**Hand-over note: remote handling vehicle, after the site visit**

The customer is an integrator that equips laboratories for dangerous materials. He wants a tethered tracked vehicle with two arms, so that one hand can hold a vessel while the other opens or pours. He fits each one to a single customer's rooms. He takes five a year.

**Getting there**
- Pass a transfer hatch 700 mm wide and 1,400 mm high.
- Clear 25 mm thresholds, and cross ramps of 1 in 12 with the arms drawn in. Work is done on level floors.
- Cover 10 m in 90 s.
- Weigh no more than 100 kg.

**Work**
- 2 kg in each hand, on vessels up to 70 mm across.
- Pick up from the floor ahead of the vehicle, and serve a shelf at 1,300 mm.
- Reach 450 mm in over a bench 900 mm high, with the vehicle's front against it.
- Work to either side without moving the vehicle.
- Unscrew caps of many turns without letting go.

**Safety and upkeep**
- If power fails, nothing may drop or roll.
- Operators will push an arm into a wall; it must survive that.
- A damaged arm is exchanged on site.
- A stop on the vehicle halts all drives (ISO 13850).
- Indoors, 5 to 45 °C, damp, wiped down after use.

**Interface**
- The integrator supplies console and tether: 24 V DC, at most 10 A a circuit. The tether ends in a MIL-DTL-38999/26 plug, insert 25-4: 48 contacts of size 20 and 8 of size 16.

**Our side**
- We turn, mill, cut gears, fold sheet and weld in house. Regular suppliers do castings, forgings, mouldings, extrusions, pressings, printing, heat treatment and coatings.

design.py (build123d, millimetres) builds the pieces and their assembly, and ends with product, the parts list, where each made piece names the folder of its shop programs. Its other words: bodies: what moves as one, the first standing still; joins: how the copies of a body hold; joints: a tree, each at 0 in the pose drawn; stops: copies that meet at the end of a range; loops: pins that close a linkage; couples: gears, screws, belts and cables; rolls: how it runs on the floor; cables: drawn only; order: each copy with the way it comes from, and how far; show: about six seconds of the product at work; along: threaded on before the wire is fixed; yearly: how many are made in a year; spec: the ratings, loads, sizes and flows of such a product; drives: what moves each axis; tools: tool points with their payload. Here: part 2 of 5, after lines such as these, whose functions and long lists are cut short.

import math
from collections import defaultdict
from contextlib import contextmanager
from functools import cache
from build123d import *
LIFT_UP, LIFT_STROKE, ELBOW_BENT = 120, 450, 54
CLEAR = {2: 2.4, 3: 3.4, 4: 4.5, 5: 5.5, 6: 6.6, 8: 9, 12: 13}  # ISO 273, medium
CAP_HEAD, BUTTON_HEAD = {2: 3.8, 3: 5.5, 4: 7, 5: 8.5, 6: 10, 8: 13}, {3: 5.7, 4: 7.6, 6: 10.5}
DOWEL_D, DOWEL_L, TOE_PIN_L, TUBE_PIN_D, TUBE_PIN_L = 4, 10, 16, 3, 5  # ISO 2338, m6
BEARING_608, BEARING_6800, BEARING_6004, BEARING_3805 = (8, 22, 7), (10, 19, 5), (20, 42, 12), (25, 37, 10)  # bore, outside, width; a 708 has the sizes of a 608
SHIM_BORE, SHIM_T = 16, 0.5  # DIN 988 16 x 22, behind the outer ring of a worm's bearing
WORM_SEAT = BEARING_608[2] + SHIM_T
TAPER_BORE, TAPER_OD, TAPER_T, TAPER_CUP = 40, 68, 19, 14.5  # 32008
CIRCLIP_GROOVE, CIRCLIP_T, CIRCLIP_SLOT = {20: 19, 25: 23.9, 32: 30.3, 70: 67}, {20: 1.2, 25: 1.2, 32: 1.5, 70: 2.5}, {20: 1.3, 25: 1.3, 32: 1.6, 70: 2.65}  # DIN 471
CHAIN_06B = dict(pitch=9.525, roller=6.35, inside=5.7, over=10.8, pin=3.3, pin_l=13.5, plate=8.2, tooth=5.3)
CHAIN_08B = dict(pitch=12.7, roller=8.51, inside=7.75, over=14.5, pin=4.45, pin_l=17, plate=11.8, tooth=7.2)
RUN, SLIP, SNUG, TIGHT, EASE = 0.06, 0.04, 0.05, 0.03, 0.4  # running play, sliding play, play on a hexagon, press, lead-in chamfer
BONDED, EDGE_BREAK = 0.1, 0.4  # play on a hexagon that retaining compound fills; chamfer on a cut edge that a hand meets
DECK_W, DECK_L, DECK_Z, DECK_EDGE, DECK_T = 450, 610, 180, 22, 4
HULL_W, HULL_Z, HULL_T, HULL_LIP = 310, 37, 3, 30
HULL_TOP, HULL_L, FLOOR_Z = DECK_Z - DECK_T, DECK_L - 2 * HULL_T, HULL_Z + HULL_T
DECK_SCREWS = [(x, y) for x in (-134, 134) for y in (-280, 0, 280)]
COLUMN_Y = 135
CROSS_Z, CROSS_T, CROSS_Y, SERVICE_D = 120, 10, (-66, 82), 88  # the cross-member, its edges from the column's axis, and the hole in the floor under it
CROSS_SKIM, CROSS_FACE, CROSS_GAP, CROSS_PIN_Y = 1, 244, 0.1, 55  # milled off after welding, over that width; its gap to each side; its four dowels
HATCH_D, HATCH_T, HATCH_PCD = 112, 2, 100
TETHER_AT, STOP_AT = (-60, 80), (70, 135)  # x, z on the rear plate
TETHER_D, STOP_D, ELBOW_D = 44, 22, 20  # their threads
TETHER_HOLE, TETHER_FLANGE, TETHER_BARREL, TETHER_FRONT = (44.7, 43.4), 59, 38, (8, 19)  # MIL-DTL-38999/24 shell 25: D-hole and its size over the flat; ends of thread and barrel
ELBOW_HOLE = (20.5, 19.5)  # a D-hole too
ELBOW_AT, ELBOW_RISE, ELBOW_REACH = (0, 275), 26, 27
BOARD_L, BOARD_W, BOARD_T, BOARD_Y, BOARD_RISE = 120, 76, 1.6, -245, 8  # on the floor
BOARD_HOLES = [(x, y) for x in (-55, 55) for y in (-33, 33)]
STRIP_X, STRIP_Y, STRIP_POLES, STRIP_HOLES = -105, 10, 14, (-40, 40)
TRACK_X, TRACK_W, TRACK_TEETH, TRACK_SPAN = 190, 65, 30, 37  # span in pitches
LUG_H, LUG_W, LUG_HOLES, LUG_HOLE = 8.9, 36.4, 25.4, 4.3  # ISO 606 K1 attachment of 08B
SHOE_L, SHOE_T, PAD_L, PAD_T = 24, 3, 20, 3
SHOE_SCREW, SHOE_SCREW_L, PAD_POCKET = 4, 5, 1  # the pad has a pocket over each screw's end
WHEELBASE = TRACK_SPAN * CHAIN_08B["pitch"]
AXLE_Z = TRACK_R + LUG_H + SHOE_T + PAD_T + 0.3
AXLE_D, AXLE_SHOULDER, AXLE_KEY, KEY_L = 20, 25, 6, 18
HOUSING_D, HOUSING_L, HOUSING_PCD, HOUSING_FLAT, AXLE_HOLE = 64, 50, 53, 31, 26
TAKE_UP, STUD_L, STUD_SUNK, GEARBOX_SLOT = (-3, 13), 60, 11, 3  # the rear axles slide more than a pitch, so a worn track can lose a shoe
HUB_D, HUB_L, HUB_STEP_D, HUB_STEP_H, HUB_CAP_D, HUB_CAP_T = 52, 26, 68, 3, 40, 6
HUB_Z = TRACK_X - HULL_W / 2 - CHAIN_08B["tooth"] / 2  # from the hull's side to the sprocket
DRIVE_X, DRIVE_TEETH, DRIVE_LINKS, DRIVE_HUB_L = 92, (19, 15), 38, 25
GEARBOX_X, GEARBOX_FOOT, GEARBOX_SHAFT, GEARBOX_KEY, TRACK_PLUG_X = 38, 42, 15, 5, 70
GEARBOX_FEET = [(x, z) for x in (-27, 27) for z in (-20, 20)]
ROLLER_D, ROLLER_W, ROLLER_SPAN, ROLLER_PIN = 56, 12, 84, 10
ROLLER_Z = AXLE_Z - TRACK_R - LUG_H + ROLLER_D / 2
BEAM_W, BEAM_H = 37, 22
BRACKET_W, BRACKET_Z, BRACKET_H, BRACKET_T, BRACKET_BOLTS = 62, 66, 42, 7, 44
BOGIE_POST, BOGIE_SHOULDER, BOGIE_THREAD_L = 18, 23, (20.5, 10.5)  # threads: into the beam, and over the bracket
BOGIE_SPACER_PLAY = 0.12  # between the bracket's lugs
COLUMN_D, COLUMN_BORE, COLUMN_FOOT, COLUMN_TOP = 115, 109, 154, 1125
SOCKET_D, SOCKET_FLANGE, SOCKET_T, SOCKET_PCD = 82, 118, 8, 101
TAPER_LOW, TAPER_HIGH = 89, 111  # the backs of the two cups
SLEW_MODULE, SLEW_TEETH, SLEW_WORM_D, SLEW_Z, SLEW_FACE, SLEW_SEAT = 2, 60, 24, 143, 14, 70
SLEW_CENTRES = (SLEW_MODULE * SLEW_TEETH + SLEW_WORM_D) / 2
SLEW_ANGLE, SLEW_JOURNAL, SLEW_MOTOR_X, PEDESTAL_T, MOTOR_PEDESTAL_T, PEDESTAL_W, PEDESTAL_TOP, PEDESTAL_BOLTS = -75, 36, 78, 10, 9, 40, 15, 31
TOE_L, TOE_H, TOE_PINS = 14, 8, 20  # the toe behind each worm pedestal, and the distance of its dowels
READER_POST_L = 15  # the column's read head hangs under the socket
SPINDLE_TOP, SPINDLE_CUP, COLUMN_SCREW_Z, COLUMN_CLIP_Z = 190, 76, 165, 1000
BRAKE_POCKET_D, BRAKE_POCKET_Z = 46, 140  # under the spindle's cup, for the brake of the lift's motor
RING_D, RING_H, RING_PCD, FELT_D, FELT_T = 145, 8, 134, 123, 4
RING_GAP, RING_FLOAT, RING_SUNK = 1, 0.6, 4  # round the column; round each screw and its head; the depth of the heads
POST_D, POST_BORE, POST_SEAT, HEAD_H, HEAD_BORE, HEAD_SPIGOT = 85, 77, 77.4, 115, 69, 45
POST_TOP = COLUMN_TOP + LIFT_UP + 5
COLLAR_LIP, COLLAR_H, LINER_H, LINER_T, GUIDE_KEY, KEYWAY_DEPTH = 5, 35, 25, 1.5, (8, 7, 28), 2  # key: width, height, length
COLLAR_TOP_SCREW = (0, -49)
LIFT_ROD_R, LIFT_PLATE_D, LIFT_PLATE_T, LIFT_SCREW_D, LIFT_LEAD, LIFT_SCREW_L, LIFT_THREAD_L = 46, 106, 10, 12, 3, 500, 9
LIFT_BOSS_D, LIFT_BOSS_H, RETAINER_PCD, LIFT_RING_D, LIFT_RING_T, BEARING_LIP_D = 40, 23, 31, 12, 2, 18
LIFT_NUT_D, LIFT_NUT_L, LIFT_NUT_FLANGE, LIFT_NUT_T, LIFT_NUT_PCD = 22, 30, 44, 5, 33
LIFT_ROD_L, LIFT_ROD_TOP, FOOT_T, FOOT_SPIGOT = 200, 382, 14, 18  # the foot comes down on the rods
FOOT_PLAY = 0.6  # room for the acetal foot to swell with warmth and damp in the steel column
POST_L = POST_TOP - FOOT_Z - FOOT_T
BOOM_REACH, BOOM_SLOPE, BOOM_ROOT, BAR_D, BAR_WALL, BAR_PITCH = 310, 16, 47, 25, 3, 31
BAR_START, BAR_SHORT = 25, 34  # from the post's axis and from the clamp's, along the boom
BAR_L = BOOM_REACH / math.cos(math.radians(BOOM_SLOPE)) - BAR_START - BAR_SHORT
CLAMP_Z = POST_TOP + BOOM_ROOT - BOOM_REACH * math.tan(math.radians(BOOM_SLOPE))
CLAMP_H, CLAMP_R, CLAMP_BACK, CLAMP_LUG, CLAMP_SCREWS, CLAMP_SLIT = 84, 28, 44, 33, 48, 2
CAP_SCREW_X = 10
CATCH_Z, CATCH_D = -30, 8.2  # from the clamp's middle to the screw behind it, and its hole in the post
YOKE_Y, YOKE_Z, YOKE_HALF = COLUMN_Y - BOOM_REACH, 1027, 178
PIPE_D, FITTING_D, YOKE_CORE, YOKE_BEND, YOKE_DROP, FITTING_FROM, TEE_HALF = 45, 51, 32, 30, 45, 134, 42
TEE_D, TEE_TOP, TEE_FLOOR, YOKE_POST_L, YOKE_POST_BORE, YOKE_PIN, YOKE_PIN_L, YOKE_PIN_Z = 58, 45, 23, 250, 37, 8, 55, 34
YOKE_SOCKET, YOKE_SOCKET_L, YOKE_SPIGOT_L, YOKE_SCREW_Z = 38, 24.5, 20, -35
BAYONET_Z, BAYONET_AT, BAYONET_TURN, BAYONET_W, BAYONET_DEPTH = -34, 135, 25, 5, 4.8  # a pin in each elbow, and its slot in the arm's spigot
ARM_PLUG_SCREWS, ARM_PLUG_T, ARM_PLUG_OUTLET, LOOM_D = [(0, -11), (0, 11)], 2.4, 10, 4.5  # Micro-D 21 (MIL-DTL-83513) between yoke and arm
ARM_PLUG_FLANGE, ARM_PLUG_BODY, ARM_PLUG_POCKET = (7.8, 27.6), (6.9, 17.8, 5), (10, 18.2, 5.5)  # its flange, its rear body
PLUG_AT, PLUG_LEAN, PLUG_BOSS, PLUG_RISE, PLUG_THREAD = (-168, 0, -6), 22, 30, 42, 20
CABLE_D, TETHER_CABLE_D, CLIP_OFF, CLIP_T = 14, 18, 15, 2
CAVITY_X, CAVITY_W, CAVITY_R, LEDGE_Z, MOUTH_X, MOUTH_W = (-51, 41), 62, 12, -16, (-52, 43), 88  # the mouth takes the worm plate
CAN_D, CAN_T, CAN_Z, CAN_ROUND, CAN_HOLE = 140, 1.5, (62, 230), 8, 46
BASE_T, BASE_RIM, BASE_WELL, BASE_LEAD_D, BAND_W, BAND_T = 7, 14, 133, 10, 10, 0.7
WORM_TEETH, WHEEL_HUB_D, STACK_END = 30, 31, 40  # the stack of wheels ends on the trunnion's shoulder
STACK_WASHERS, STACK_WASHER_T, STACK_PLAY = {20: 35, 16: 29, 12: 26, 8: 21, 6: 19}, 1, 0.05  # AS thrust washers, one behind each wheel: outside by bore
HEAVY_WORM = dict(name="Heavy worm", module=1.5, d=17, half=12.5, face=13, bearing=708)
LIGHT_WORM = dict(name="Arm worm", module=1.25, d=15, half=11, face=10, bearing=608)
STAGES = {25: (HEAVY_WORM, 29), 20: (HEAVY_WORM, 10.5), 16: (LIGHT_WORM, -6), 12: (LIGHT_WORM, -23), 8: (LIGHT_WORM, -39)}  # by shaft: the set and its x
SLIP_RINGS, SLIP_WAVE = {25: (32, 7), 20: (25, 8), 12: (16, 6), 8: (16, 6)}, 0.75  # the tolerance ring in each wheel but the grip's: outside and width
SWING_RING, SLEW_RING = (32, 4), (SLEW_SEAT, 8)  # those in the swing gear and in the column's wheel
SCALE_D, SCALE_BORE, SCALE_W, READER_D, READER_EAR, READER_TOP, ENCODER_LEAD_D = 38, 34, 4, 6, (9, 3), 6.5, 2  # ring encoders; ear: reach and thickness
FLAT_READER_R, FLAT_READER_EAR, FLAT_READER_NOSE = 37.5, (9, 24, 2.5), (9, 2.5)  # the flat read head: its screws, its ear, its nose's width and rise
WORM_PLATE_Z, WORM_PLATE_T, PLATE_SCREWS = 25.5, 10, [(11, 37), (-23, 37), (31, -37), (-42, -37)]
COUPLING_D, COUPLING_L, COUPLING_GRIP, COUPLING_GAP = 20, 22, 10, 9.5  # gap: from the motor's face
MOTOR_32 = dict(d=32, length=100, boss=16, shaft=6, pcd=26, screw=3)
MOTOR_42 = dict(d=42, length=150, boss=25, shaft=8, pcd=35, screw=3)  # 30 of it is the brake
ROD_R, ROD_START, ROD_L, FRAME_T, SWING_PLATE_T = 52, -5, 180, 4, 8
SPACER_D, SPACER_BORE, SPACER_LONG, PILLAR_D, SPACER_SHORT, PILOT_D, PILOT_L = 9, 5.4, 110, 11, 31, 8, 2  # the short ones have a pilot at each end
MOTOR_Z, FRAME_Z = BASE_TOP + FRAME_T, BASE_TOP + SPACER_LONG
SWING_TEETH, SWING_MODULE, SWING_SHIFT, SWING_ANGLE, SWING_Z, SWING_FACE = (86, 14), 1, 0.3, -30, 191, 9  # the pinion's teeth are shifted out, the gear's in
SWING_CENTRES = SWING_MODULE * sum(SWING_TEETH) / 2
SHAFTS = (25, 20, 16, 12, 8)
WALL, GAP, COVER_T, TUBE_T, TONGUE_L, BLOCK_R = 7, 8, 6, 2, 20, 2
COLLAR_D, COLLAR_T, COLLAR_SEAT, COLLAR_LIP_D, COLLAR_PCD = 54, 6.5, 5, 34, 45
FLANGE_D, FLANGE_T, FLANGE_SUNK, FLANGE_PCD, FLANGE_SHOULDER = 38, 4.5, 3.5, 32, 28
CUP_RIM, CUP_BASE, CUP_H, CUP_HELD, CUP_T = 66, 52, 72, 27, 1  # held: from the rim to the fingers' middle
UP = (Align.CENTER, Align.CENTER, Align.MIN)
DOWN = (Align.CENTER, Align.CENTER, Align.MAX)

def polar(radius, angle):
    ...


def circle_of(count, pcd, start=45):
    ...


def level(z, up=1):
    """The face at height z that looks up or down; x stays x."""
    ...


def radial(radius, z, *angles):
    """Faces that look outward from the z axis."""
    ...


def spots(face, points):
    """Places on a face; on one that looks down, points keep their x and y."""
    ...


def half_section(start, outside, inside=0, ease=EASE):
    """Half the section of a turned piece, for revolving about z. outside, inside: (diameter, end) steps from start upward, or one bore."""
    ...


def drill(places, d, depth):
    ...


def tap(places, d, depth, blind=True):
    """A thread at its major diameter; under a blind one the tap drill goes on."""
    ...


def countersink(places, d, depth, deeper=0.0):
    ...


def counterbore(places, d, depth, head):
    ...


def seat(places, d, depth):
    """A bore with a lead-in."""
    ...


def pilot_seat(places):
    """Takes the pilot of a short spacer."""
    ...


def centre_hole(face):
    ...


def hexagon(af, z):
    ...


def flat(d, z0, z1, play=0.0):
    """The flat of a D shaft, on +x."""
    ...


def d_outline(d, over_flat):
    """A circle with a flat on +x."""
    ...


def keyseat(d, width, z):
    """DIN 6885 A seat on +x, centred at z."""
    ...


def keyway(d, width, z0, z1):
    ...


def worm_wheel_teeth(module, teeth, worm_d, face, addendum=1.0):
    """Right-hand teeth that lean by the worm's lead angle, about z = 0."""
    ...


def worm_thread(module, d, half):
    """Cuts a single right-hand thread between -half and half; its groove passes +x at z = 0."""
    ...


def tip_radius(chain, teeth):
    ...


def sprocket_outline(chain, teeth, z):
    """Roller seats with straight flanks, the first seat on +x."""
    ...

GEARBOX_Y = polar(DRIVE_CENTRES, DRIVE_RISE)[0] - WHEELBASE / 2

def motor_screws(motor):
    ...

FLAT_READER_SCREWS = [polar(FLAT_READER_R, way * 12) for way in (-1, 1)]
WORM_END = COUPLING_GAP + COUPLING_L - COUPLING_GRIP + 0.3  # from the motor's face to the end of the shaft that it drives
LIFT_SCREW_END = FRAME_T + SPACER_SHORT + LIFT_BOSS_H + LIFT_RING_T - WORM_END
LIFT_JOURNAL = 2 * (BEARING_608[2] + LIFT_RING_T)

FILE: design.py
@cache
def make_lift_screw():
    """Tr12x3; the shoulder lies on z = 0, over the journal, the M8 x 1 thread and the D end."""
    with BuildPart() as screw:
        revolve(half_section(-LIFT_SCREW_END, [(MOTOR_32["shaft"], 1 - LIFT_JOURNAL - LIFT_THREAD_L), (BEARING_608[0], 0), (LIFT_SCREW_D, LIFT_SCREW_L)]), Axis.Z)
        flat(MOTOR_32["shaft"], -LIFT_SCREW_END, COUPLING_GRIP - LIFT_SCREW_END)
    return screw.part


@cache
def make_lift_nut():
    with BuildPart() as nut:
        revolve(half_section(-LIFT_NUT_T, [(LIFT_NUT_FLANGE, 0), (LIFT_NUT_D - 0.1, LIFT_NUT_L - LIFT_NUT_T)], LIFT_SCREW_D + 0.2), Axis.Z)
        drill(spots(level(0), circle_of(4, LIFT_NUT_PCD)), CLEAR[4], LIFT_NUT_T)
    return nut.part


@cache
def make_band():
    """Worm-drive hose clamp; its screw housing lies on +x."""
    with BuildPart() as band:
        revolve(half_section(0, [(CAN_D + 2 * BAND_T, BAND_W)], CAN_D, ease=0), Axis.Z)
        with Locations((CAN_D / 2 + 4.4, 0, BAND_W / 2)):
            Cylinder(4.2, 18, rotation=(90, 0, 0))
            Cylinder(3, 28, rotation=(90, 0, 0))
    return band.part


@cache
def make_connector(thread, bore):
    """Panel receptacle with its locked plug; the flange lies on z = 0."""
    with BuildPart() as connector:
        revolve(half_section(-12, [(thread, 0), (thread + 6, 3), (thread, 7), (thread + 4, 22), (thread + 1, 44), (thread + 3, 52), (bore + 4, 62)], bore, ease=1), Axis.Z)
        drill([level(-12, -1)], thread - 12, 12)
    return connector.part


TETHER_BACK = -HULL_T - 12


@cache
def make_tether_receptacle():
    """z = 0 is the outside of the panel. The flange bears on the inside, and the flat of the thread, on +x, keeps it from turning."""
    with BuildPart() as receptacle:
        steps = [(TETHER_BARREL, -HULL_T - 3), (TETHER_FLANGE, -HULL_T), (TETHER_D, TETHER_FRONT[0]), (TETHER_BARREL, TETHER_FRONT[1])]
        revolve(half_section(TETHER_BACK, steps, [(TETHER_BARREL - 6, -HULL_T), (TETHER_CABLE_D + 0.4, TETHER_FRONT[1])]), Axis.Z)
        with Locations((TETHER_HOLE[1] - TETHER_HOLE[0] / 2 - 0.15, 0, -HULL_T)):
            Box(TETHER_D, TETHER_D, HULL_T + TETHER_FRONT[0], align=(Align.MIN, Align.CENTER, Align.MIN), mode=Mode.SUBTRACT)
    return receptacle.part


@cache
def make_tether_plug():
    """Coupling ring, backshell and cable clamp."""
    with BuildPart() as plug:
        revolve(half_section(TETHER_FRONT[0] + 1, [(48, 31), (41, 46), (43, 53), (TETHER_CABLE_D + 5, 62)], [(TETHER_BARREL, TETHER_FRONT[1]), (TETHER_CABLE_D + 0.4, 62)], ease=1), Axis.Z)
    return plug.part


@cache
def make_deck_connector():
    """Receptacle with its locked angle plug; stands on z = 0 and turns its cable toward -y. Its thread has a flat on +x."""
    outlet = Pos(0, -ELBOW_REACH, ELBOW_RISE) * Rot(90, 0, 0)
    with BuildPart() as elbow:
        with BuildLine(Plane.YZ) as way:
            FilletPolyline((0, -11), (0, ELBOW_RISE), (1 - ELBOW_REACH, ELBOW_RISE), radius=14)
        with BuildSketch(Plane.XY.offset(-11)):
            Circle(ELBOW_D / 2)
        sweep(path=way.line)
        extrude(hexagon(ELBOW_D + 3, 0), amount=5, dir=(0, 0, 1))
        with Locations(outlet):
            Cylinder(ELBOW_D / 2 + 1, 9, align=DOWN)
        drill([outlet, level(-11, -1)], CABLE_D + 0.4, 8)
        with Locations((ELBOW_HOLE[1] - ELBOW_HOLE[0] / 2 - 0.15, 0, 0)):
            Box(ELBOW_D, ELBOW_D, ELBOW_D, align=(Align.MIN, Align.CENTER, Align.MAX), mode=Mode.SUBTRACT)
    return elbow.part


@cache
def make_arm_plug():
    """Receptacle with its latched plug; the flange lies on z = 0, and the yoke's loom leaves toward -x."""
    with BuildPart() as plug:
        with BuildSketch():
            RectangleRounded(*ARM_PLUG_FLANGE, 1)
        extrude(amount=ARM_PLUG_T)
        Box(*ARM_PLUG_BODY, align=DOWN)
        Box(ARM_PLUG_FLANGE[0], ARM_PLUG_BODY[1], ARM_PLUG_OUTLET + 4, align=UP)
        drill(spots(level(ARM_PLUG_T), ARM_PLUG_SCREWS), CLEAR[2], ARM_PLUG_T)
        drill([level(-ARM_PLUG_BODY[2], -1), *radial(ARM_PLUG_FLANGE[0] / 2, ARM_PLUG_OUTLET, 180)], LOOM_D + 0.4, 4)
    return plug.part


@cache
def make_stop_button():
    with BuildPart() as button:
        revolve(half_section(-47, [(STOP_D - 1, -14), (STOP_D, 0), (29.5, 11), (20, 20), (40, 39)], ease=0.5), Axis.Z)
        fillet(button.edges().filter_by(GeomType.CIRCLE).group_by(Axis.Z)[-1], 0.5)
    return button.part


@cache
def make_terminal_strip():
    with BuildPart() as strip:
        Box(19, 10 * STRIP_POLES - 1, 8, align=UP)
        with GridLocations(0, 10, 1, STRIP_POLES):
            Box(17, 6, 15.5, align=UP)
        with Locations((0, 0, 5)), GridLocations(0, 10, 1, STRIP_POLES):
            Cylinder(1.75, 19, rotation=(0, 90, 0), mode=Mode.SUBTRACT)
        drill(spots(level(8), [(0, y) for y in STRIP_HOLES]), 3.2, 8)
        drill(spots(level(16), [(0, y) for y in STRIP_HOLES]), 6, 8)
    return strip.part


@cache
def make_cable_clip():
    """P-clip: the screw goes through the origin, the cable runs along y."""
    r = CABLE_D / 2 + 0.2
    with BuildPart() as clip:
        with BuildSketch(Plane.XZ):
            with Locations((CLIP_OFF, r + 1.2)):
                Circle(r + 1.2)
            with Locations((-6, 0)):
                Rectangle(CLIP_OFF + 6, CLIP_T, align=(Align.MIN, Align.MIN))
            with Locations((CLIP_OFF, r + 1.2)):
                Circle(r, mode=Mode.SUBTRACT)
        extrude(amount=6, both=True)
        drill([level(CLIP_T)], CLEAR[4], CLIP_T)
    return clip.part


@cache
def make_cup():
    with BuildPart() as cup:
        with Locations((0, 0, CUP_HELD - CUP_H)):
            Cone(CUP_BASE / 2, CUP_RIM / 2, CUP_H, align=UP)
        fillet(cup.edges().group_by(Axis.Z)[0], 5)
        offset(amount=-CUP_T, openings=cup.faces().sort_by(Axis.Z)[-1])
    return cup.part


# ================================================================ hull and running gear
def hull_side(side, y=0.0, z=0.0):
    """The hull's outer face: z points outward, x up."""
    return Plane((side * HULL_W / 2, y, z), x_dir=(0, 0, 1), z_dir=(side, 0, 0)).location


AXLE_BOLTS = circle_of(4, HOUSING_PCD)
BRACKET_BOLT_Z = BRACKET_Z + BRACKET_H / 2
HOUSING_X = HULL_W / 2 - HULL_T - HOUSING_L / 2
BOARD_POSTS = [(x, BOARD_Y + y) for x, y in BOARD_HOLES]
HATCH_SCREWS = circle_of(4, HATCH_PCD)
CROSS_L, CROSS_W, CROSS_MIDDLE = HULL_W - 2 * (HULL_T + CROSS_GAP), CROSS_Y[1] - CROSS_Y[0], CROSS_SKIM - CROSS_T / 2


@cache
def make_hull_tub():
    """Floor, sides and two lips in one sheet. Slots let the rear axles and the gearmotors tension their chains; four holes take the cross-member's dowels."""
    height = HULL_TOP - HULL_Z
    with BuildPart() as tub:
        with BuildSketch(Plane.XZ):
            with Locations((0, HULL_Z + height / 2)):
                RectangleRounded(HULL_W, height, 2 * HULL_T)
                RectangleRounded(HULL_W - 2 * HULL_T, height - 2 * HULL_T, HULL_T, mode=Mode.SUBTRACT)
            with Locations((0, HULL_TOP)):
                Rectangle(HULL_W - 2 * HULL_LIP, 4 * HULL_T, mode=Mode.SUBTRACT)
        extrude(amount=HULL_L / 2, both=True)
        with BuildSketch(Plane.YZ):
            for y, travel in ((-WHEELBASE / 2, 0), ((WHEELBASE + sum(TAKE_UP)) / 2, TAKE_UP[1] - TAKE_UP[0])):
                for (u, v), d in [((0, 0), AXLE_HOLE), *((p, CLEAR[5]) for p in AXLE_BOLTS)]:
                    with Locations((y + u, AXLE_Z + v)):
                        SlotCenterToCenter(travel, d) if travel else Circle(d / 2)
            with Locations((-BRACKET_BOLTS / 2, BRACKET_BOLT_Z), (BRACKET_BOLTS / 2, BRACKET_BOLT_Z)):
                Circle(CLEAR[6] / 2)
            with Locations(*[(COLUMN_Y + way * CROSS_PIN_Y, CROSS_Z + CROSS_MIDDLE) for way in (-1, 1)]):
                Circle(DOWEL_D / 2 + 0.05)
        extrude(amount=HULL_W, both=True, mode=Mode.SUBTRACT)
        with BuildSketch(Plane.XY.offset(HULL_Z)):
            with Locations(*[(side * GEARBOX_X + x, GEARBOX_Y + y) for side in (-1, 1) for y, x in GEARBOX_FEET]):
                SlotCenterToCenter(GEARBOX_SLOT, CLEAR[6], rotation=90)
            with Locations((0, COLUMN_Y)):
                Circle(SERVICE_D / 2)
        extrude(amount=HULL_T, mode=Mode.SUBTRACT)
        tap(spots(level(FLOOR_Z), BOARD_POSTS), 3, HULL_T, blind=False)
        tap(spots(Pos(0, COLUMN_Y, FLOOR_Z), HATCH_SCREWS), 4, HULL_T, blind=False)
        tap(spots(level(HULL_TOP), DECK_SCREWS), 4, HULL_T, blind=False)
    return tub.part


@cache
def make_hatch():
    """Shuts the hole through which the column's locknut and read head are set."""
    with BuildPart() as hatch:
        Cylinder(HATCH_D / 2, HATCH_T, align=UP)
        drill(spots(level(HATCH_T), HATCH_SCREWS), CLEAR[4], HATCH_T)
    return hatch.part


def end_plate(holes):
    """Closes the tub and, with its ears, the ends of the deck; y is the height above the floor."""
    ear, under = DECK_W / 2 - DECK_T - 0.3, DECK_Z - DECK_EDGE
    half = [(HULL_W / 2, HULL_Z), (HULL_W / 2, under), (ear, under), (ear, HULL_TOP)]
    with BuildPart() as plate:
        with BuildSketch() as outline:
            Polygon(*half, *[(-x, y) for x, y in half[::-1]], align=None)
            fillet(outline.vertices().group_by(Axis.Y)[0], 2 * HULL_T)
            fillet(outline.vertices().group_by(Axis.Y)[-1], DECK_T + 0.5)
            for at, d, *over_flat in holes:
                with Locations(at):
                    add(d_outline(d, *over_flat), mode=Mode.SUBTRACT) if over_flat else Circle(d / 2, mode=Mode.SUBTRACT)
        extrude(amount=HULL_T)
    return plate.part


@cache
def make_front_plate():
    return end_plate([])


@cache
def make_rear_plate():
    fittings = [(TETHER_AT, *TETHER_HOLE), (STOP_AT, STOP_D + 0.3)]  # IEC 60947-5-1: 22.3
    return end_plate(fittings + [((side * HOUSING_X, AXLE_Z), CLEAR[8]) for side in (-1, 1)])


SLEW_WORM = Rot(0, 0, SLEW_ANGLE) * Plane((0, SLEW_CENTRES, SLEW_Z), x_dir=(0, 1, 0), z_dir=(1, 0, 0)).location
PEDESTALS = [SLEW_WORM * Pos(0, 0, z) * Rot(0, turn, 0) * Pos(0, 0, -PEDESTAL_T) for z, turn in ((-SLEW_JOURNAL, 0), (SLEW_JOURNAL, 180))]
MOTOR_PEDESTAL = SLEW_WORM * Pos(0, 0, SLEW_MOTOR_X) * Rot(0, 180, 0)
PEDESTAL_SCREWS, MOTOR_PEDESTAL_SCREWS = ([Pos(way * PEDESTAL_BOLTS / 2, PEDESTAL_TOP, t / 2) * Rot(-90, 0, 0) for way in (-1, 1)] for t in (PEDESTAL_T, MOTOR_PEDESTAL_T))
TOE_HOLES = [Pos(way * TOE_PINS / 2, CROSS_Z - SLEW_Z + TOE_H, -TOE_L / 2) * Rot(-90, 0, 0) for way in (-1, 1)]
PEDESTAL_HEADS = [pedestal * at for pedestal in PEDESTALS for at in PEDESTAL_SCREWS] + [MOTOR_PEDESTAL * at for at in MOTOR_PEDESTAL_SCREWS]
PEDESTAL_FEET, TOE_FEET = ([tuple(at.position)[:2] for at in places] for places in (PEDESTAL_HEADS, [pedestal * at for pedestal in PEDESTALS for at in TOE_HOLES]))
STRIP_SCREWS = [(STRIP_X, STRIP_Y + y) for y in STRIP_HOLES]
CROSS_PINS = [Pos(side * CROSS_L / 2, way * CROSS_PIN_Y, CROSS_MIDDLE) * Rot(0, 90 * side, 0) for side in (-1, 1) for way in (-1, 1)]
CROSS_PIN_SUNK = DOWEL_L - HULL_T - CROSS_GAP


@cache
def make_cross_member():
    """Carries the column's socket, its worm and the wiring. Four dowels through the hull's sides hold it for welding;
    then it is faced, bored, reamed and tapped square to the hull, and the deck's screw holes are drilled from its bore."""
    with BuildPart() as plate:
        with Locations((0, sum(CROSS_Y) / 2, CROSS_SKIM)):
            Box(CROSS_L, CROSS_W, CROSS_T, align=DOWN)
            Box(CROSS_FACE, CROSS_W, CROSS_SKIM, align=DOWN, mode=Mode.SUBTRACT)
        seat([level(0)], SOCKET_D, CROSS_T)
        drill(CROSS_PINS, DOWEL_D, CROSS_PIN_SUNK + 1)
        drill(spots(level(0), TOE_FEET), DOWEL_D, CROSS_T)
        tap(spots(level(0), circle_of(6, SOCKET_PCD, 0)), 6, CROSS_T, blind=False)
        tap(spots(level(0), STRIP_SCREWS), 3, CROSS_T, blind=False)
        tap(spots(level(0), PEDESTAL_FEET), 4, CROSS_T, blind=False)
    return plate.part


RING_SCREWS = circle_of(4, RING_PCD)


@cache
def make_deck():
    """Its cut edges are broken before it is painted; the ends of its two bends are filed."""
    with BuildPart() as deck:
        with BuildSketch(Plane.XZ):
            with Locations((0, -DECK_EDGE)):
                RectangleRounded(DECK_W, 2 * DECK_EDGE, 2 * DECK_T)
                RectangleRounded(DECK_W - 2 * DECK_T, 2 * (DECK_EDGE - DECK_T), DECK_T, mode=Mode.SUBTRACT)
                Rectangle(2 * DECK_W, 2 * DECK_EDGE, align=(Align.CENTER, Align.MAX), mode=Mode.SUBTRACT)
        extrude(amount=DECK_L / 2, both=True)
        drill([Pos(0, COLUMN_Y)], COLUMN_D + 4 * RING_GAP, DECK_T)
        extrude(Pos(ELBOW_AT) * d_outline(*ELBOW_HOLE), amount=-DECK_T, mode=Mode.SUBTRACT)
        countersink(spots(level(0), DECK_SCREWS), 4, DECK_T)
        tap(spots(Pos(0, COLUMN_Y), RING_SCREWS), 4, DECK_T, blind=False)
    return deck.part


HOUSING_SECTION = (-HOUSING_L, [(HOUSING_D, 0)], [(BEARING_6004[1], BEARING_6004[2] - HOUSING_L), (BEARING_6004[1] - 5, -BEARING_6004[2]), (BEARING_6004[1], 0)])


@cache
def make_axle_housing():
    """Two 6004 bearings; the radial thread takes the stud by which a nut outside the hull draws a rear axle back."""
    with BuildPart() as housing:
        revolve(half_section(*HOUSING_SECTION), Axis.Z)
        tap(spots(level(0), AXLE_BOLTS), 5, 12)
        with Locations((0, HOUSING_FLAT, 0)):
            Box(HOUSING_D, HOUSING_D, HOUSING_L, align=(Align.CENTER, Align.MIN, Align.MAX), mode=Mode.SUBTRACT)
        tap(radial(HOUSING_FLAT, -HOUSING_L / 2, 90), 8, HOUSING_FLAT, blind=False)
    return housing.part


AXLE_CLIP_Z = -HULL_T - HOUSING_L
DRIVE_Z = DRIVE_X - HULL_W / 2 + CHAIN_06B["tooth"] / 2


def axle_section(driven):
    """z = 0 is the hull's outer face."""
    start = DRIVE_Z - DRIVE_HUB_L if driven else AXLE_CLIP_Z - 4
    return start, [(AXLE_D, AXLE_CLIP_Z - CIRCLIP_SLOT[AXLE_D]), (CIRCLIP_GROOVE[AXLE_D], AXLE_CLIP_Z), (AXLE_D, -HULL_T), (AXLE_SHOULDER, HUB_Z), (AXLE_D - 0.02, HUB_Z + HUB_L - 0.5)]


def axle(driven):
    with BuildPart() as shaft:
        revolve(half_section(*axle_section(driven), ease=0.2), Axis.Z)
        keyseat(AXLE_D, AXLE_KEY, HUB_Z + HUB_L / 2)
        if driven:
            keyseat(AXLE_D, AXLE_KEY, DRIVE_Z - DRIVE_HUB_L / 2)
        tap([level(HUB_Z + HUB_L - 0.5)], 8, 14)
        centre_hole(level(axle_section(driven)[0], -1))
    return shaft.part


@cache
def make_drive_axle():
    return axle(True)


@cache
def make_idler_axle():
    return axle(False)


TRACK_SPROCKET_SECTION = (0, [(2 * tip_radius(CHAIN_08B, TRACK_TEETH), CHAIN_08B["tooth"]), (HUB_STEP_D, CHAIN_08B["tooth"] + HUB_STEP_H), (HUB_D, HUB_L)], AXLE_D)


@cache
def make_track_sprocket():
    with BuildPart() as sprocket:
        revolve(half_section(*TRACK_SPROCKET_SECTION, ease=0.8), Axis.Z)
        extrude(sprocket_outline(CHAIN_08B, TRACK_TEETH, 0), amount=HUB_L, dir=(0, 0, 1), mode=Mode.INTERSECT)
        keyway(AXLE_D, AXLE_KEY, 0, HUB_L)
    return sprocket.part


HUB_CAP_SECTION = (0, [(HUB_CAP_D, HUB_CAP_T)], CLEAR[8])


@cache
def make_hub_cap():
    with BuildPart() as cap:
        revolve(half_section(*HUB_CAP_SECTION), Axis.Z)
        countersink([level(HUB_CAP_T)], 8, HUB_CAP_T)
    return cap.part


SHOE_SCREWS = [(0, way * LUG_HOLES / 2) for way in (-1, 1)]


def tread(length, width, thickness, hole_depth):
    with BuildPart() as plate:
        with BuildSketch():
            RectangleRounded(length, width, 2)
        extrude(amount=thickness)
        drill(spots(level(0, -1), SHOE_SCREWS), SHOE_SCREW, hole_depth)
    return plate.part


@cache
def make_track_shoe():
    """Two M4 screws through the chain's lugs hold it, so that it can be changed; it bears 890 N on its edge."""
    return tread(SHOE_L, TRACK_W, SHOE_T, SHOE_T)


@cache
def make_track_pad():
    """Vulcanised onto the primed shoe; the pins that hold the shoe in the mould keep its threads open."""
    return tread(PAD_L, TRACK_W - 2, PAD_T, PAD_POCKET)


BOGIE_X = TRACK_X - HULL_W / 2


@cache
def make_bogie_bracket():
    """Its back lies on x = 0; two lugs hold the post."""
    with BuildPart() as bracket:
        with BuildSketch() as plan:
            half = [(0, BRACKET_W / 2), (BRACKET_T, BRACKET_W / 2), (BOGIE_X + 15, 10)]
            Polygon(*[(x, -y) for x, y in half], *half[::-1], align=None)
            fillet(plan.vertices().group_by(Axis.X)[-1], 10)
        extrude(amount=BRACKET_H)
        with Locations((BRACKET_T, 0, BRACKET_T)):
            Box(2 * BOGIE_X, BRACKET_W, BRACKET_H - 2 * BRACKET_T, align=(Align.MIN, Align.CENTER, Align.MIN), mode=Mode.SUBTRACT)
        drill([Pos(BOGIE_X, 0, BRACKET_H)], BOGIE_POST, BRACKET_H)
        drill([Pos(BRACKET_T, way * BRACKET_BOLTS / 2, BRACKET_H / 2) * Rot(0, 90, 0) for way in (-1, 1)], CLEAR[6], BRACKET_T)
    return bracket.part


BEAM_TOP = ROLLER_Z + BEAM_H / 2
BRACKET_TOP = BRACKET_Z + BRACKET_H
BOGIE_POST_SECTION = (BEAM_TOP - BOGIE_THREAD_L[0], [(12, BEAM_TOP - 3.5), (9.4, BEAM_TOP), (BOGIE_SHOULDER, BRACKET_Z), (BOGIE_POST - 0.1, BRACKET_TOP - 4),
                                                     (9.4, BRACKET_TOP - 0.5), (12, BRACKET_TOP + BOGIE_THREAD_L[1])])
BOGIE_SPACER_SECTION = (0, [(BOGIE_SHOULDER, BRACKET_H - 2 * BRACKET_T - BOGIE_SPACER_PLAY)], BOGIE_POST + 0.5)


@cache
def make_bogie_post():
    with BuildPart() as post:
        revolve(half_section(*BOGIE_POST_SECTION), Axis.Z)
    return post.part


@cache
def make_bogie_beam():
    """Lies along x, with the two pins along z and the post on +y."""
    with BuildPart() as beam:
        with BuildSketch():
            RectangleRounded(ROLLER_SPAN + BEAM_H, BEAM_H, 8)
        extrude(amount=BEAM_W / 2, both=True)
        seat(spots(level(BEAM_W / 2), [(-ROLLER_SPAN / 2, 0), (ROLLER_SPAN / 2, 0)]), ROLLER_PIN, BEAM_W)
        tap([Pos(0, BEAM_H / 2, 0) * Rot(-90, 0, 0)], 12, BEAM_H, blind=False)
    return beam.part


ROLLER_OUT = BEAM_W / 2 + 0.3 + ROLLER_W + 0.2
ROLLER_PIN_SECTION = (-ROLLER_OUT - 2.8, [(ROLLER_PIN - RUN, -ROLLER_OUT - 1.05), (8, -ROLLER_OUT), (ROLLER_PIN - RUN, -BEAM_W / 2), (ROLLER_PIN + TIGHT, BEAM_W / 2),
                                          (ROLLER_PIN - RUN, ROLLER_OUT), (8, ROLLER_OUT + 1.05), (ROLLER_PIN - RUN, ROLLER_OUT + 2.8)])  # grooves for DIN 6799 8
ROLLER_SECTION = (0, [(ROLLER_D, ROLLER_W)], ROLLER_PIN + 0.1)


def turned(section, ease=EASE, centred=False):
    with BuildPart() as piece:
        revolve(half_section(*section, ease=ease), Axis.Z)
        if centred:
            centre_hole(level(section[1][-1][1]))
    return piece.part


@cache
def make_bogie_spacer():
    """Slides in between the bracket's lugs; the post's nut springs them onto it, and then clamps through solid metal."""
    return turned(BOGIE_SPACER_SECTION)


@cache
def make_roller_pin():
    return turned(ROLLER_PIN_SECTION, 0.2, centred=True)


@cache
def make_roller():
    return turned(ROLLER_SECTION, 1)


@cache
def make_relay_board():
    with BuildPart() as board:
        with BuildSketch():
            Rectangle(BOARD_L, BOARD_W)
            with Locations(*BOARD_HOLES):
                Circle(1.6, mode=Mode.SUBTRACT)
        extrude(amount=BOARD_T)
    return board.part


# ================================================================ column: z is the height above the floor
SOCKET_TOP = CROSS_Z + SOCKET_T
SOCKET_FOOT = TAPER_LOW - TAPER_CUP - 1.5
COLUMN_READER = level(SOCKET_FOOT - READER_POST_L, -1) * Rot(0, 0, 90)
READER_POSTS = [COLUMN_READER * Pos(*at, -READER_POST_L) for at in FLAT_READER_SCREWS]

SOCKET_SECTION = (SOCKET_FOOT, [(SOCKET_D - SLIP, CROSS_Z), (SOCKET_FLANGE, SOCKET_TOP)], [(TAPER_OD, TAPER_LOW), (TAPER_OD - 7, TAPER_HIGH), (TAPER_OD, SOCKET_TOP)])


@cache
def make_column_socket():
    with BuildPart() as socket:
        revolve(half_section(*SOCKET_SECTION), Axis.Z)
        drill(spots(level(SOCKET_TOP), circle_of(6, SOCKET_PCD, 0)), CLEAR[6], SOCKET_T)
        tap(READER_POSTS, 3, 7.5)
    return socket.part


SLEW_LOW, SLEW_HIGH, LOCKNUT_Z = SLEW_Z - SLEW_FACE / 2, SLEW_Z + SLEW_FACE / 2, TAPER_LOW - TAPER_T
SLEW_SCALE_Z = SOCKET_FOOT - READER_POST_L - FLAT_READER_NOSE[1]  # the top of the encoder's ring


def clutch_steps(ring, middle, face):
    """The seat of a wheel, with the groove for its tolerance ring."""
    d, width = ring
    return [(d - SLIP, middle - width / 2), (d - 2 * SLIP_WAVE, middle + width / 2), (d - SLIP, middle + face / 2)]


COLUMN_SPINDLE_SECTION = (SLEW_SCALE_Z - SCALE_W, [(SCALE_BORE - SLIP, SLEW_SCALE_Z), (SCALE_BORE + 2, LOCKNUT_Z - 12), (TAPER_BORE, LOCKNUT_Z - 1), (TAPER_BORE - 2.4, LOCKNUT_Z + 2),
                                                   (TAPER_BORE, TAPER_HIGH + TAPER_T), (49, TAPER_HIGH + TAPER_T + 1), (SLEW_SEAT - SLIP, SLEW_LOW - CIRCLIP_SLOT[SLEW_SEAT]),
                                                   (CIRCLIP_GROOVE[SLEW_SEAT], SLEW_LOW), *clutch_steps(SLEW_RING, SLEW_Z, SLEW_FACE),
                                                   (COLUMN_D, COLUMN_FOOT), (COLUMN_BORE - SLIP, SPINDLE_TOP)], [(20, BRAKE_POCKET_Z), (BRAKE_POCKET_D, SLEW_HIGH + 10), (SPINDLE_CUP, SPINDLE_TOP)])
LIFT_RODS = circle_of(3, 2 * LIFT_ROD_R, 30)
COLUMN_SCREWS = (0, 60, 120, 180, 240, 300)


@cache
def make_column_spindle():
    """Runs in the taper rollers (M40 x 1.5 for a KM8 nut) and carries encoder ring, wheel, column and lift stand; the lift's leads come up its bore."""
    with BuildPart() as spindle:
        revolve(half_section(*COLUMN_SPINDLE_SECTION), Axis.Z)
        tap(spots(level(SPINDLE_TOP), LIFT_RODS), 5, 10)
        tap(radial(COLUMN_BORE / 2, COLUMN_SCREW_Z, *COLUMN_SCREWS), 6, 18, blind=False)
    return spindle.part


@cache
def make_column_wheel():
    """It lies between the spindle's flange and a circlip, and slips on its tolerance ring at 60 N m, which is 1 kN on the worm and 0.2 kN on the clip."""
    with BuildPart() as wheel:
        worm_wheel_teeth(SLEW_MODULE, SLEW_TEETH, SLEW_WORM_D, SLEW_FACE)
        revolve(half_section(-SLEW_FACE / 2, [(140, SLEW_FACE / 2)], SLEW_SEAT), Axis.Z, mode=Mode.INTERSECT)
    return wheel.part


def worm_section(module, d, half, low, high, end):
    """Journals for two bearings, under low and over high."""
    journal, neck = BEARING_608[0], 11
    return low - BEARING_608[2], [(journal, low), (neck, -half), (d + 2 * module, half), (neck, high), (journal, end)]


def worm(module, d, half, low, high, end):
    with BuildPart() as shaft:
        revolve(half_section(*worm_section(module, d, half, low, high, end)), Axis.Z)
        worm_thread(module, d, half)
        flat(BEARING_608[0], end - COUPLING_GRIP, end, SLIP)
        centre_hole(level(low - BEARING_608[2], -1))
    return shaft.part


COLUMN_WORM = (SLEW_MODULE, SLEW_WORM_D, 16, -SLEW_JOURNAL, SLEW_JOURNAL, SLEW_MOTOR_X - WORM_END)
ARM_WORM, STOUT_WORM = ((size["module"], size["d"], size["half"], LEDGE_Z, WORM_PLATE_Z, MOTOR_Z - WORM_END) for size in (LIGHT_WORM, HEAVY_WORM))


@cache
def make_column_worm():
    return worm(*COLUMN_WORM)


def pedestal_blank(thickness, screws):
    """Stands on y = CROSS_Z - SLEW_Z, with the worm's axis along z."""
    with BuildSketch(mode=Mode.PRIVATE) as outline:
        with Locations((0, CROSS_Z - SLEW_Z)):
            Rectangle(PEDESTAL_W, SLEW_Z - CROSS_Z + PEDESTAL_TOP, align=(Align.CENTER, Align.MIN))
    extrude(outline.sketch, amount=thickness)
    drill(screws, CLEAR[4], SLEW_Z - CROSS_Z + PEDESTAL_TOP)


@cache
def make_worm_pedestal():
    """The worm's thrust tips it onto its toe, which leaves 600 N for each screw; two dowels in the toe take the shear."""
    with BuildPart() as pedestal:
        pedestal_blank(PEDESTAL_T, PEDESTAL_SCREWS)
        with Locations((0, CROSS_Z - SLEW_Z, 0)):
            Box(PEDESTAL_W, TOE_H, TOE_L, align=(Align.CENTER, Align.MIN, Align.MAX))
        drill(TOE_HOLES, DOWEL_D, TOE_H)
        seat([level(PEDESTAL_T)], BEARING_608[1], WORM_SEAT)
        drill([level(PEDESTAL_T)], SHIM_BORE, PEDESTAL_T)
    return pedestal.part


def motor_seat(face, motor, thickness):
    """Pilot and screw holes; face is the one that the screws' heads lie in."""
    drill([face], motor["boss"], thickness)
    countersink([face * Pos(p) for p in motor_screws(motor)], motor["screw"], thickness)


@cache
def make_motor_pedestal():
    with BuildPart() as pedestal:
        pedestal_blank(MOTOR_PEDESTAL_T, MOTOR_PEDESTAL_SCREWS)
        motor_seat(level(MOTOR_PEDESTAL_T), MOTOR_32, MOTOR_PEDESTAL_T)
    return pedestal.part


COLUMN_SECTION = (COLUMN_FOOT, [(COLUMN_D, COLUMN_TOP - COLLAR_LIP)], COLUMN_BORE)
COLLAR_SCREW_Z, COLLAR_SCREWS = COLUMN_TOP - COLLAR_LIP - 14, (0, 180)


@cache
def make_column():
    """Honed tube; the post's foot slides in its bore."""
    with BuildPart() as column:
        revolve(half_section(*COLUMN_SECTION, ease=EDGE_BREAK), Axis.Z)
        drill(radial(COLUMN_D / 2, COLUMN_SCREW_Z, *COLUMN_SCREWS), CLEAR[6], 5)
        drill(radial(COLUMN_D / 2, COLLAR_SCREW_Z, *COLLAR_SCREWS, 90), CLEAR[4], 5)
        tap(radial(COLUMN_D / 2, COLUMN_CLIP_Z, 90), 4, 5, blind=False)
    return column.part


LINER_D, LINER_Z, LINER_GROOVE = POST_D + 2 * LINER_T, COLUMN_TOP - (COLLAR_H + LINER_H) / 2, LINER_H + 0.2
COLUMN_COLLAR_SECTION = (COLUMN_TOP - COLLAR_H, [(COLUMN_BORE - SLIP, COLUMN_TOP - COLLAR_LIP), (COLUMN_D, COLUMN_TOP)], POST_D + 1)
KEY_R = POST_D / 2 - KEYWAY_DEPTH + 0.1


@cache
def make_column_collar():
    """The post slides dry on the PTFE strip that lies in its groove; a screw plugs the thread in its top, by which it is drawn out."""
    with BuildPart() as collar:
        revolve(half_section(*COLUMN_COLLAR_SECTION, ease=0.8), Axis.Z)
        drill([level(LINER_Z + LINER_GROOVE)], LINER_D, LINER_GROOVE)
        with Locations((0, 0, COLUMN_TOP)):
            Box(GUIDE_KEY[0], KEY_R + GUIDE_KEY[1], COLLAR_H, align=(Align.CENTER, Align.MIN, Align.MAX), mode=Mode.SUBTRACT)
        tap(radial(COLUMN_BORE / 2, COLLAR_SCREW_Z, *COLLAR_SCREWS), 4, 11, blind=False)
        drill(radial(COLUMN_BORE / 2, COLLAR_SCREW_Z, 90), CLEAR[4], 8)
        tap([Pos(*COLLAR_TOP_SCREW, COLUMN_TOP)], 6, 13.5)
    return collar.part


@cache
def make_guide_key():
    """Its round end meets the round end of the post's keyway."""
    with BuildPart() as key:
        with BuildSketch():
            SlotOverall(GUIDE_KEY[2], GUIDE_KEY[0] - RUN)
        extrude(amount=GUIDE_KEY[1])
        tap([level(GUIDE_KEY[1])], 4, GUIDE_KEY[1], blind=False)
    return key.part


FOOT_RING_SECTION = (0, [(RING_D, RING_H)], [(FELT_D, FELT_T), (COLUMN_D + 2 * RING_GAP, RING_H)])
RING_HOLE, RING_COUNTERBORE = 4 + 2 * RING_FLOAT, CAP_HEAD[4] + 2 * RING_FLOAT


@cache
def make_foot_ring():
    """Its felt centres it on the column before its screws are tightened."""
    with BuildPart() as ring:
        revolve(half_section(*FOOT_RING_SECTION, ease=0.6), Axis.Z)
        drill(spots(level(RING_H), RING_SCREWS), RING_HOLE, RING_H)
        drill(spots(level(RING_H), RING_SCREWS), RING_COUNTERBORE, RING_SUNK)
    return ring.part


LONG_SPACER_SECTION = (0, [(SPACER_D, SPACER_LONG)], SPACER_BORE)
SHORT_SPACER_SECTION = (-PILOT_L, [(PILOT_D - 0.02, 0), (PILLAR_D, SPACER_SHORT), (PILOT_D - 0.02, SPACER_SHORT + PILOT_L)], SPACER_BORE)


@cache
def make_long_spacer():
    return turned(LONG_SPACER_SECTION, 0)


@cache
def make_short_spacer():
    """Its pilots line up the plate of a motor with that of the bearings over it."""
    return turned(SHORT_SPACER_SECTION, 0.2)


@cache
def make_lift_motor_plate():
    with BuildPart() as plate:
        Cylinder(LIFT_PLATE_D / 2, FRAME_T, align=UP)
        drill(spots(level(FRAME_T), LIFT_RODS), CLEAR[5], FRAME_T)
        pilot_seat(spots(level(FRAME_T), LIFT_RODS))
        motor_seat(level(FRAME_T), MOTOR_42, FRAME_T)
    return plate.part


LIFT_SEAT = LIFT_BOSS_H - 2 * BEARING_608[2]
LIFT_BEARING_PLATE_SECTION = (0, [(LIFT_PLATE_D, LIFT_PLATE_T), (LIFT_BOSS_D, LIFT_BOSS_H)], [(24, LIFT_SEAT - 3), (BEARING_LIP_D, LIFT_SEAT), (BEARING_608[1], LIFT_BOSS_H)])
RETAINER_SCREWS = circle_of(4, RETAINER_PCD)


@cache
def make_lift_bearing_plate():
    """Two 708 bearings, back to back between its lip and the retainer, hold the screw both ways."""
    with BuildPart() as plate:
        revolve(half_section(*LIFT_BEARING_PLATE_SECTION), Axis.Z)
        drill(spots(level(LIFT_PLATE_T), LIFT_RODS), CLEAR[5], LIFT_PLATE_T)
        pilot_seat(spots(level(0, -1), LIFT_RODS))
        tap(spots(level(LIFT_BOSS_H), RETAINER_SCREWS), 3, 7)
    return plate.part


@cache
def make_bearing_retainer():
    with BuildPart() as retainer:
        Cylinder(LIFT_BOSS_D / 2, FRAME_T, align=UP)
        drill([level(FRAME_T)], BEARING_LIP_D, FRAME_T)
        countersink(spots(level(FRAME_T), RETAINER_SCREWS), 3, FRAME_T)
    return retainer.part


POST_FOOT_SECTION = (0, [(COLUMN_BORE - FOOT_PLAY, FOOT_T), (POST_SEAT - 0.1, FOOT_T + FOOT_SPIGOT)], LIFT_NUT_D)
FOOT_SCREWS, HEAD_SCREWS, HEAD_SCREW_SUNK = (0, 180), (45, 135, 225, 315), 0.5


@cache
def make_post_foot():
    with BuildPart() as foot:
        revolve(half_section(*POST_FOOT_SECTION, ease=1), Axis.Z)
        tap(spots(level(0, -1), circle_of(4, LIFT_NUT_PCD)), 4, 13)
        tap(radial(POST_SEAT / 2, FOOT_T + FOOT_SPIGOT / 2, *FOOT_SCREWS), 6, 15)
    return foot.part


POST_SEATS = (FOOT_SPIGOT + 2, POST_L - HEAD_SPIGOT - 2)
POST_SECTION = (0, [(POST_D - 0.1, POST_L)], [(POST_SEAT, POST_SEATS[0]), (POST_BORE, POST_SEATS[1]), (POST_SEAT, POST_L)])
KEYWAY_L = POST_TOP - LIFT_UP + LIFT_STROKE - COLLAR_SCREW_Z + GUIDE_KEY[2] / 2


@cache
def make_post():
    """The keyway on its back is open at the top; its lower end stops the lift."""
    with BuildPart() as post:
        revolve(half_section(*POST_SECTION, ease=EDGE_BREAK), Axis.Z)
        with BuildSketch(Plane((0, POST_D / 2 - KEYWAY_DEPTH, POST_L), x_dir=(0, 0, 1), z_dir=(0, 1, 0))):
            SlotOverall(2 * KEYWAY_L, GUIDE_KEY[0])
        extrude(amount=KEYWAY_DEPTH, mode=Mode.SUBTRACT)
        drill(radial(POST_D / 2, FOOT_SPIGOT / 2, *FOOT_SCREWS), CLEAR[6], 5)
        countersink(radial(POST_D / 2, POST_L - HEAD_SPIGOT / 2, *HEAD_SCREWS), 4, 5, HEAD_SCREW_SUNK)
    return post.part


# ================================================================ boom and yoke
def bar_lines(z):
    """Both bars where they cross an upright axis at height z; their own z runs forward and down."""
    return [Pos(0, 0, z) * Rot(90 + BOOM_SLOPE, 0, 0) * Pos(0, way * BAR_PITCH / 2) for way in (1, -1)]


POST_HEAD_SECTION = (-HEAD_SPIGOT, [(POST_SEAT - SLIP, 0), (POST_D - 0.1, HEAD_H)], [(HEAD_BORE, HEAD_H - 8), (0, HEAD_H)])
CLIP_AT = (-CLIP_OFF, 12)


@cache
def make_post_head():
    with BuildPart() as head:
        revolve(half_section(*POST_HEAD_SECTION, ease=1), Axis.Z)
        drill([line * Pos(0, 0, POST_D) for line in bar_lines(BOOM_ROOT)], BAR_D + 0.2, POST_D - BAR_START + 2)
        tap(radial(POST_SEAT / 2, -HEAD_SPIGOT / 2, *HEAD_SCREWS), 4, 6, blind=False)
        tap([Pos(*CLIP_AT, HEAD_H)], 4, 8, blind=False)
    return head.part


BAR_SECTION = (0, [(BAR_D, BAR_L)], BAR_D - 2 * BAR_WALL)
BAR_CLIP = radial(BAR_D / 2, BAR_L / 2, 90)


@cache
def make_boom_bar():
    with BuildPart() as bar:
        revolve(half_section(*BAR_SECTION, ease=0), Axis.Z)
        tap(BAR_CLIP, 4, 5, blind=False)
    return bar.part


CLAMP_SEAT = 9  # from the slit's middle to the screws' heads


@cache
def make_boom_clamp():
    """Slit on -x; two screws draw it shut on the yoke post. A third, from behind, enters the post: it sets height and heading, and holds if they are slack."""
    with BuildPart() as clamp:
        with BuildSketch() as plan:
            Polygon((-CLAMP_LUG - 9, -18), (-8, -CLAMP_R - 2), (CLAMP_R, -CLAMP_R - 2), (CLAMP_R, 8), (18, CLAMP_BACK), (-18, CLAMP_BACK), (-CLAMP_LUG - 9, 14), align=None)
            fillet(plan.vertices().group_by(Axis.Y)[0].sort_by(Axis.X)[-1], CLAMP_R)
            fillet(plan.vertices().filter_by(lambda v: v.X < -1 or v.Y > 1), 6)
        extrude(amount=CLAMP_H / 2, both=True)
        seat([level(CLAMP_H / 2)], PIPE_D, CLAMP_H)
        Box(2 * CLAMP_LUG, CLAMP_SLIT, CLAMP_H, align=(Align.MAX, Align.CENTER, Align.CENTER), mode=Mode.SUBTRACT)
        drill([line * Pos(0, 0, -BAR_SHORT) for line in bar_lines(0)], BAR_D + 0.2, 30)
        fronts = [Pos(-CLAMP_LUG, -CLAMP_R, way * CLAMP_SCREWS / 2) * Rot(90, 0, 0) for way in (-1, 1)]
        counterbore(fronts, 6, CLAMP_R, CLAMP_R - CLAMP_SEAT)
        tap(fronts, 6, 3 * CLAMP_R, blind=False)
        tap(radial(CLAMP_BACK, CATCH_Z, 90), 8, CLAMP_BACK, blind=False)
    return clamp.part


CAP_SEAT_D = YOKE_POST_BORE + 1
YOKE_POST_SECTION = (0, [(PIPE_D - SLIP, YOKE_POST_L - 2)], [(YOKE_POST_BORE, YOKE_POST_L - 12), (CAP_SEAT_D, YOKE_POST_L - 2)])
POST_CAP_SECTION = (-8, [(CAP_SEAT_D + 2 * TIGHT, 0), (PIPE_D - SLIP, 2)])
CATCH_HOLE = radial(PIPE_D / 2, CLAMP_Z + CATCH_Z - YOKE_Z - TEE_FLOOR, 90)


@cache
def make_yoke_post():
    with BuildPart() as post:
        revolve(half_section(*YOKE_POST_SECTION), Axis.Z)
        drill(radial(PIPE_D / 2, YOKE_PIN_Z - TEE_FLOOR, 90), YOKE_PIN, PIPE_D)
        drill(CATCH_HOLE, CATCH_D, 8)
    return post.part


@cache
def make_post_cap():
    with BuildPart() as cap:
        revolve(half_section(*POST_CAP_SECTION), Axis.Z)
        tap([Pos(CAP_SCREW_X, 0, 2)], 6, 10, blind=False)
    return cap.part


PLUG_FACE = Pos(PLUG_AT) * Rot(0, PLUG_LEAN, 0) * Pos(0, 0, PLUG_RISE)
BAYONET_PINS = [Pos(x, 0) * radial(FITTING_D / 2, BAYONET_Z, BAYONET_AT)[0] for x in (-YOKE_HALF, YOKE_HALF)]


def yoke_pipe(d, start, drop):
    """Both halves of the yoke's run, from x = start and x = -start round the bends to z = -drop."""
    with BuildPart(mode=Mode.PRIVATE) as pipe:
        with BuildLine(Plane.XZ) as way:
            FilletPolyline((start, 0), (YOKE_HALF, 0), (YOKE_HALF, -drop), radius=YOKE_BEND)
        with BuildSketch(Plane.YZ.offset(start)):
            Circle(d / 2)
        sweep(path=way.line)
    return [pipe.part, Rot(0, 0, 180) * pipe.part]


def yoke_skin(stock=0.0):
    """Pipe, elbows, tee and the plug's boss as cast; stock is left on the faces that are milled."""
    with BuildPart(mode=Mode.PRIVATE) as skin:
        with BuildSketch() as section:
            half = [(TEE_HALF, FITTING_D / 2), (TEE_HALF + 2, PIPE_D / 2), (FITTING_FROM, PIPE_D / 2), (FITTING_FROM + 2, FITTING_D / 2), (FITTING_FROM + 4, FITTING_D / 2), (FITTING_FROM + 4, 0)]
            Polygon(*half[::-1], *[(-x, r) for x, r in half], align=None)
            fillet(section.vertices().group_by(Axis.Y)[1], 2.5)
        revolve(axis=Axis.X)
        add(yoke_pipe(FITTING_D, FITTING_FROM + 4, YOKE_DROP + stock))
        with BuildSketch(Plane.XZ):
            Polygon((0, 0), (20, 0), (TEE_D / 2, 20), (TEE_D / 2, TEE_TOP + stock), (0, TEE_TOP + stock), align=None)
        revolve(axis=Axis.Z)
        with Locations(PLUG_FACE * Pos(0, 0, stock)):
            Cylinder(PLUG_BOSS / 2, PLUG_RISE + stock, align=DOWN)
    return skin.part


def yoke_core(prints=0.0):
    """The cable way, open at both elbows and at the tee."""
    with BuildPart(mode=Mode.PRIVATE) as core:
        add(yoke_pipe(YOKE_CORE, 0, YOKE_DROP + prints))
        Cylinder(YOKE_CORE / 2 - 2, TEE_TOP + prints, align=UP)
    return core.part


@cache
def make_yoke():
    with BuildPart() as yoke:
        add(yoke_skin())
        add(yoke_core(1), mode=Mode.SUBTRACT)
        seat([level(TEE_TOP)], PIPE_D, TEE_TOP - TEE_FLOOR)
        drill(radial(TEE_D / 2, YOKE_PIN_Z, 90), YOKE_PIN, TEE_D)
        drill([PLUG_FACE], PLUG_THREAD, PLUG_RISE - 6)  # M20 x 1.5
        for x in (-YOKE_HALF, YOKE_HALF):
            seat([Pos(x, 0) * level(-YOKE_DROP, -1)], YOKE_SOCKET, YOKE_SOCKET_L)
            countersink([Pos(x, 0) * face for face in radial(FITTING_D / 2, YOKE_SCREW_Z, 90, 270)], 5, 9)
        drill([pin * level(1) for pin in BAYONET_PINS], DOWEL_D, DOWEL_L)
    return yoke.part


# ================================================================ shoulder
AXIS = Plane((0, 0, 0), x_dir=(0, 0, -1), z_dir=(1, 0, 0)).location  # the pitch axis in the can, the arm hanging
COLLAR_SCREW_AT = circle_of(4, COLLAR_PCD)
RODS = circle_of(4, 2 * ROD_R, ROD_START)
SWING_AT = polar(SWING_CENTRES, SWING_ANGLE)


def bearing_wall(face, wall, bearings=1):
    """Seat for the inner half of a joint's bearings, with the threads for its collar."""
    seat([face], BEARING_3805[1], bearings * BEARING_3805[2] - COLLAR_SEAT)
    drill([face], COLLAR_LIP_D, wall)
    tap([face * Pos(p) for p in COLLAR_SCREW_AT], 3, 6.5)


def flange_wall(face, screws, bore):
    """Pilot for a trunnion's flange, whose screws come from inside."""
    seat([face], FLANGE_D, FLANGE_SUNK)
    drill([face], bore, WALL)
    countersink([face * level(-WALL, -1) * Pos(p) for p in circle_of(screws, FLANGE_PCD, 180 / screws)], 3, WALL)


def wheel_span(shaft):
    """From a wheel's back to the end of its hub, which runs on the washer behind the next wheel outward."""
    backs = [x - size["face"] / 2 for size, x in STAGES.values()]
    k = SHAFTS.index(shaft)
    return backs[k], backs[k - 1] - STACK_WASHER_T - STACK_PLAY if k else STACK_END


def hub_top(shaft):
    """From the middle of a wheel to the end of its hub."""
    return wheel_span(shaft)[1] - STAGES[shaft][1]


def scale_z(shaft):
    """From the middle of a wheel to the encoder's ring, which stays clear of the washer."""
    return hub_top(shaft) - SCALE_W - 0.2


READERS = {shaft: (STAGES[shaft][1] + scale_z(shaft) + SCALE_W / 2, 0) for shaft in SLIP_RINGS}
UPPER_SEAT_D, PINION_SEAT_D = BEARING_608[1] - 0.02, BEARING_6800[1] - 0.02
READER_SCREWS = [(x, READER_EAR[0]) for x, _ in READERS.values()]
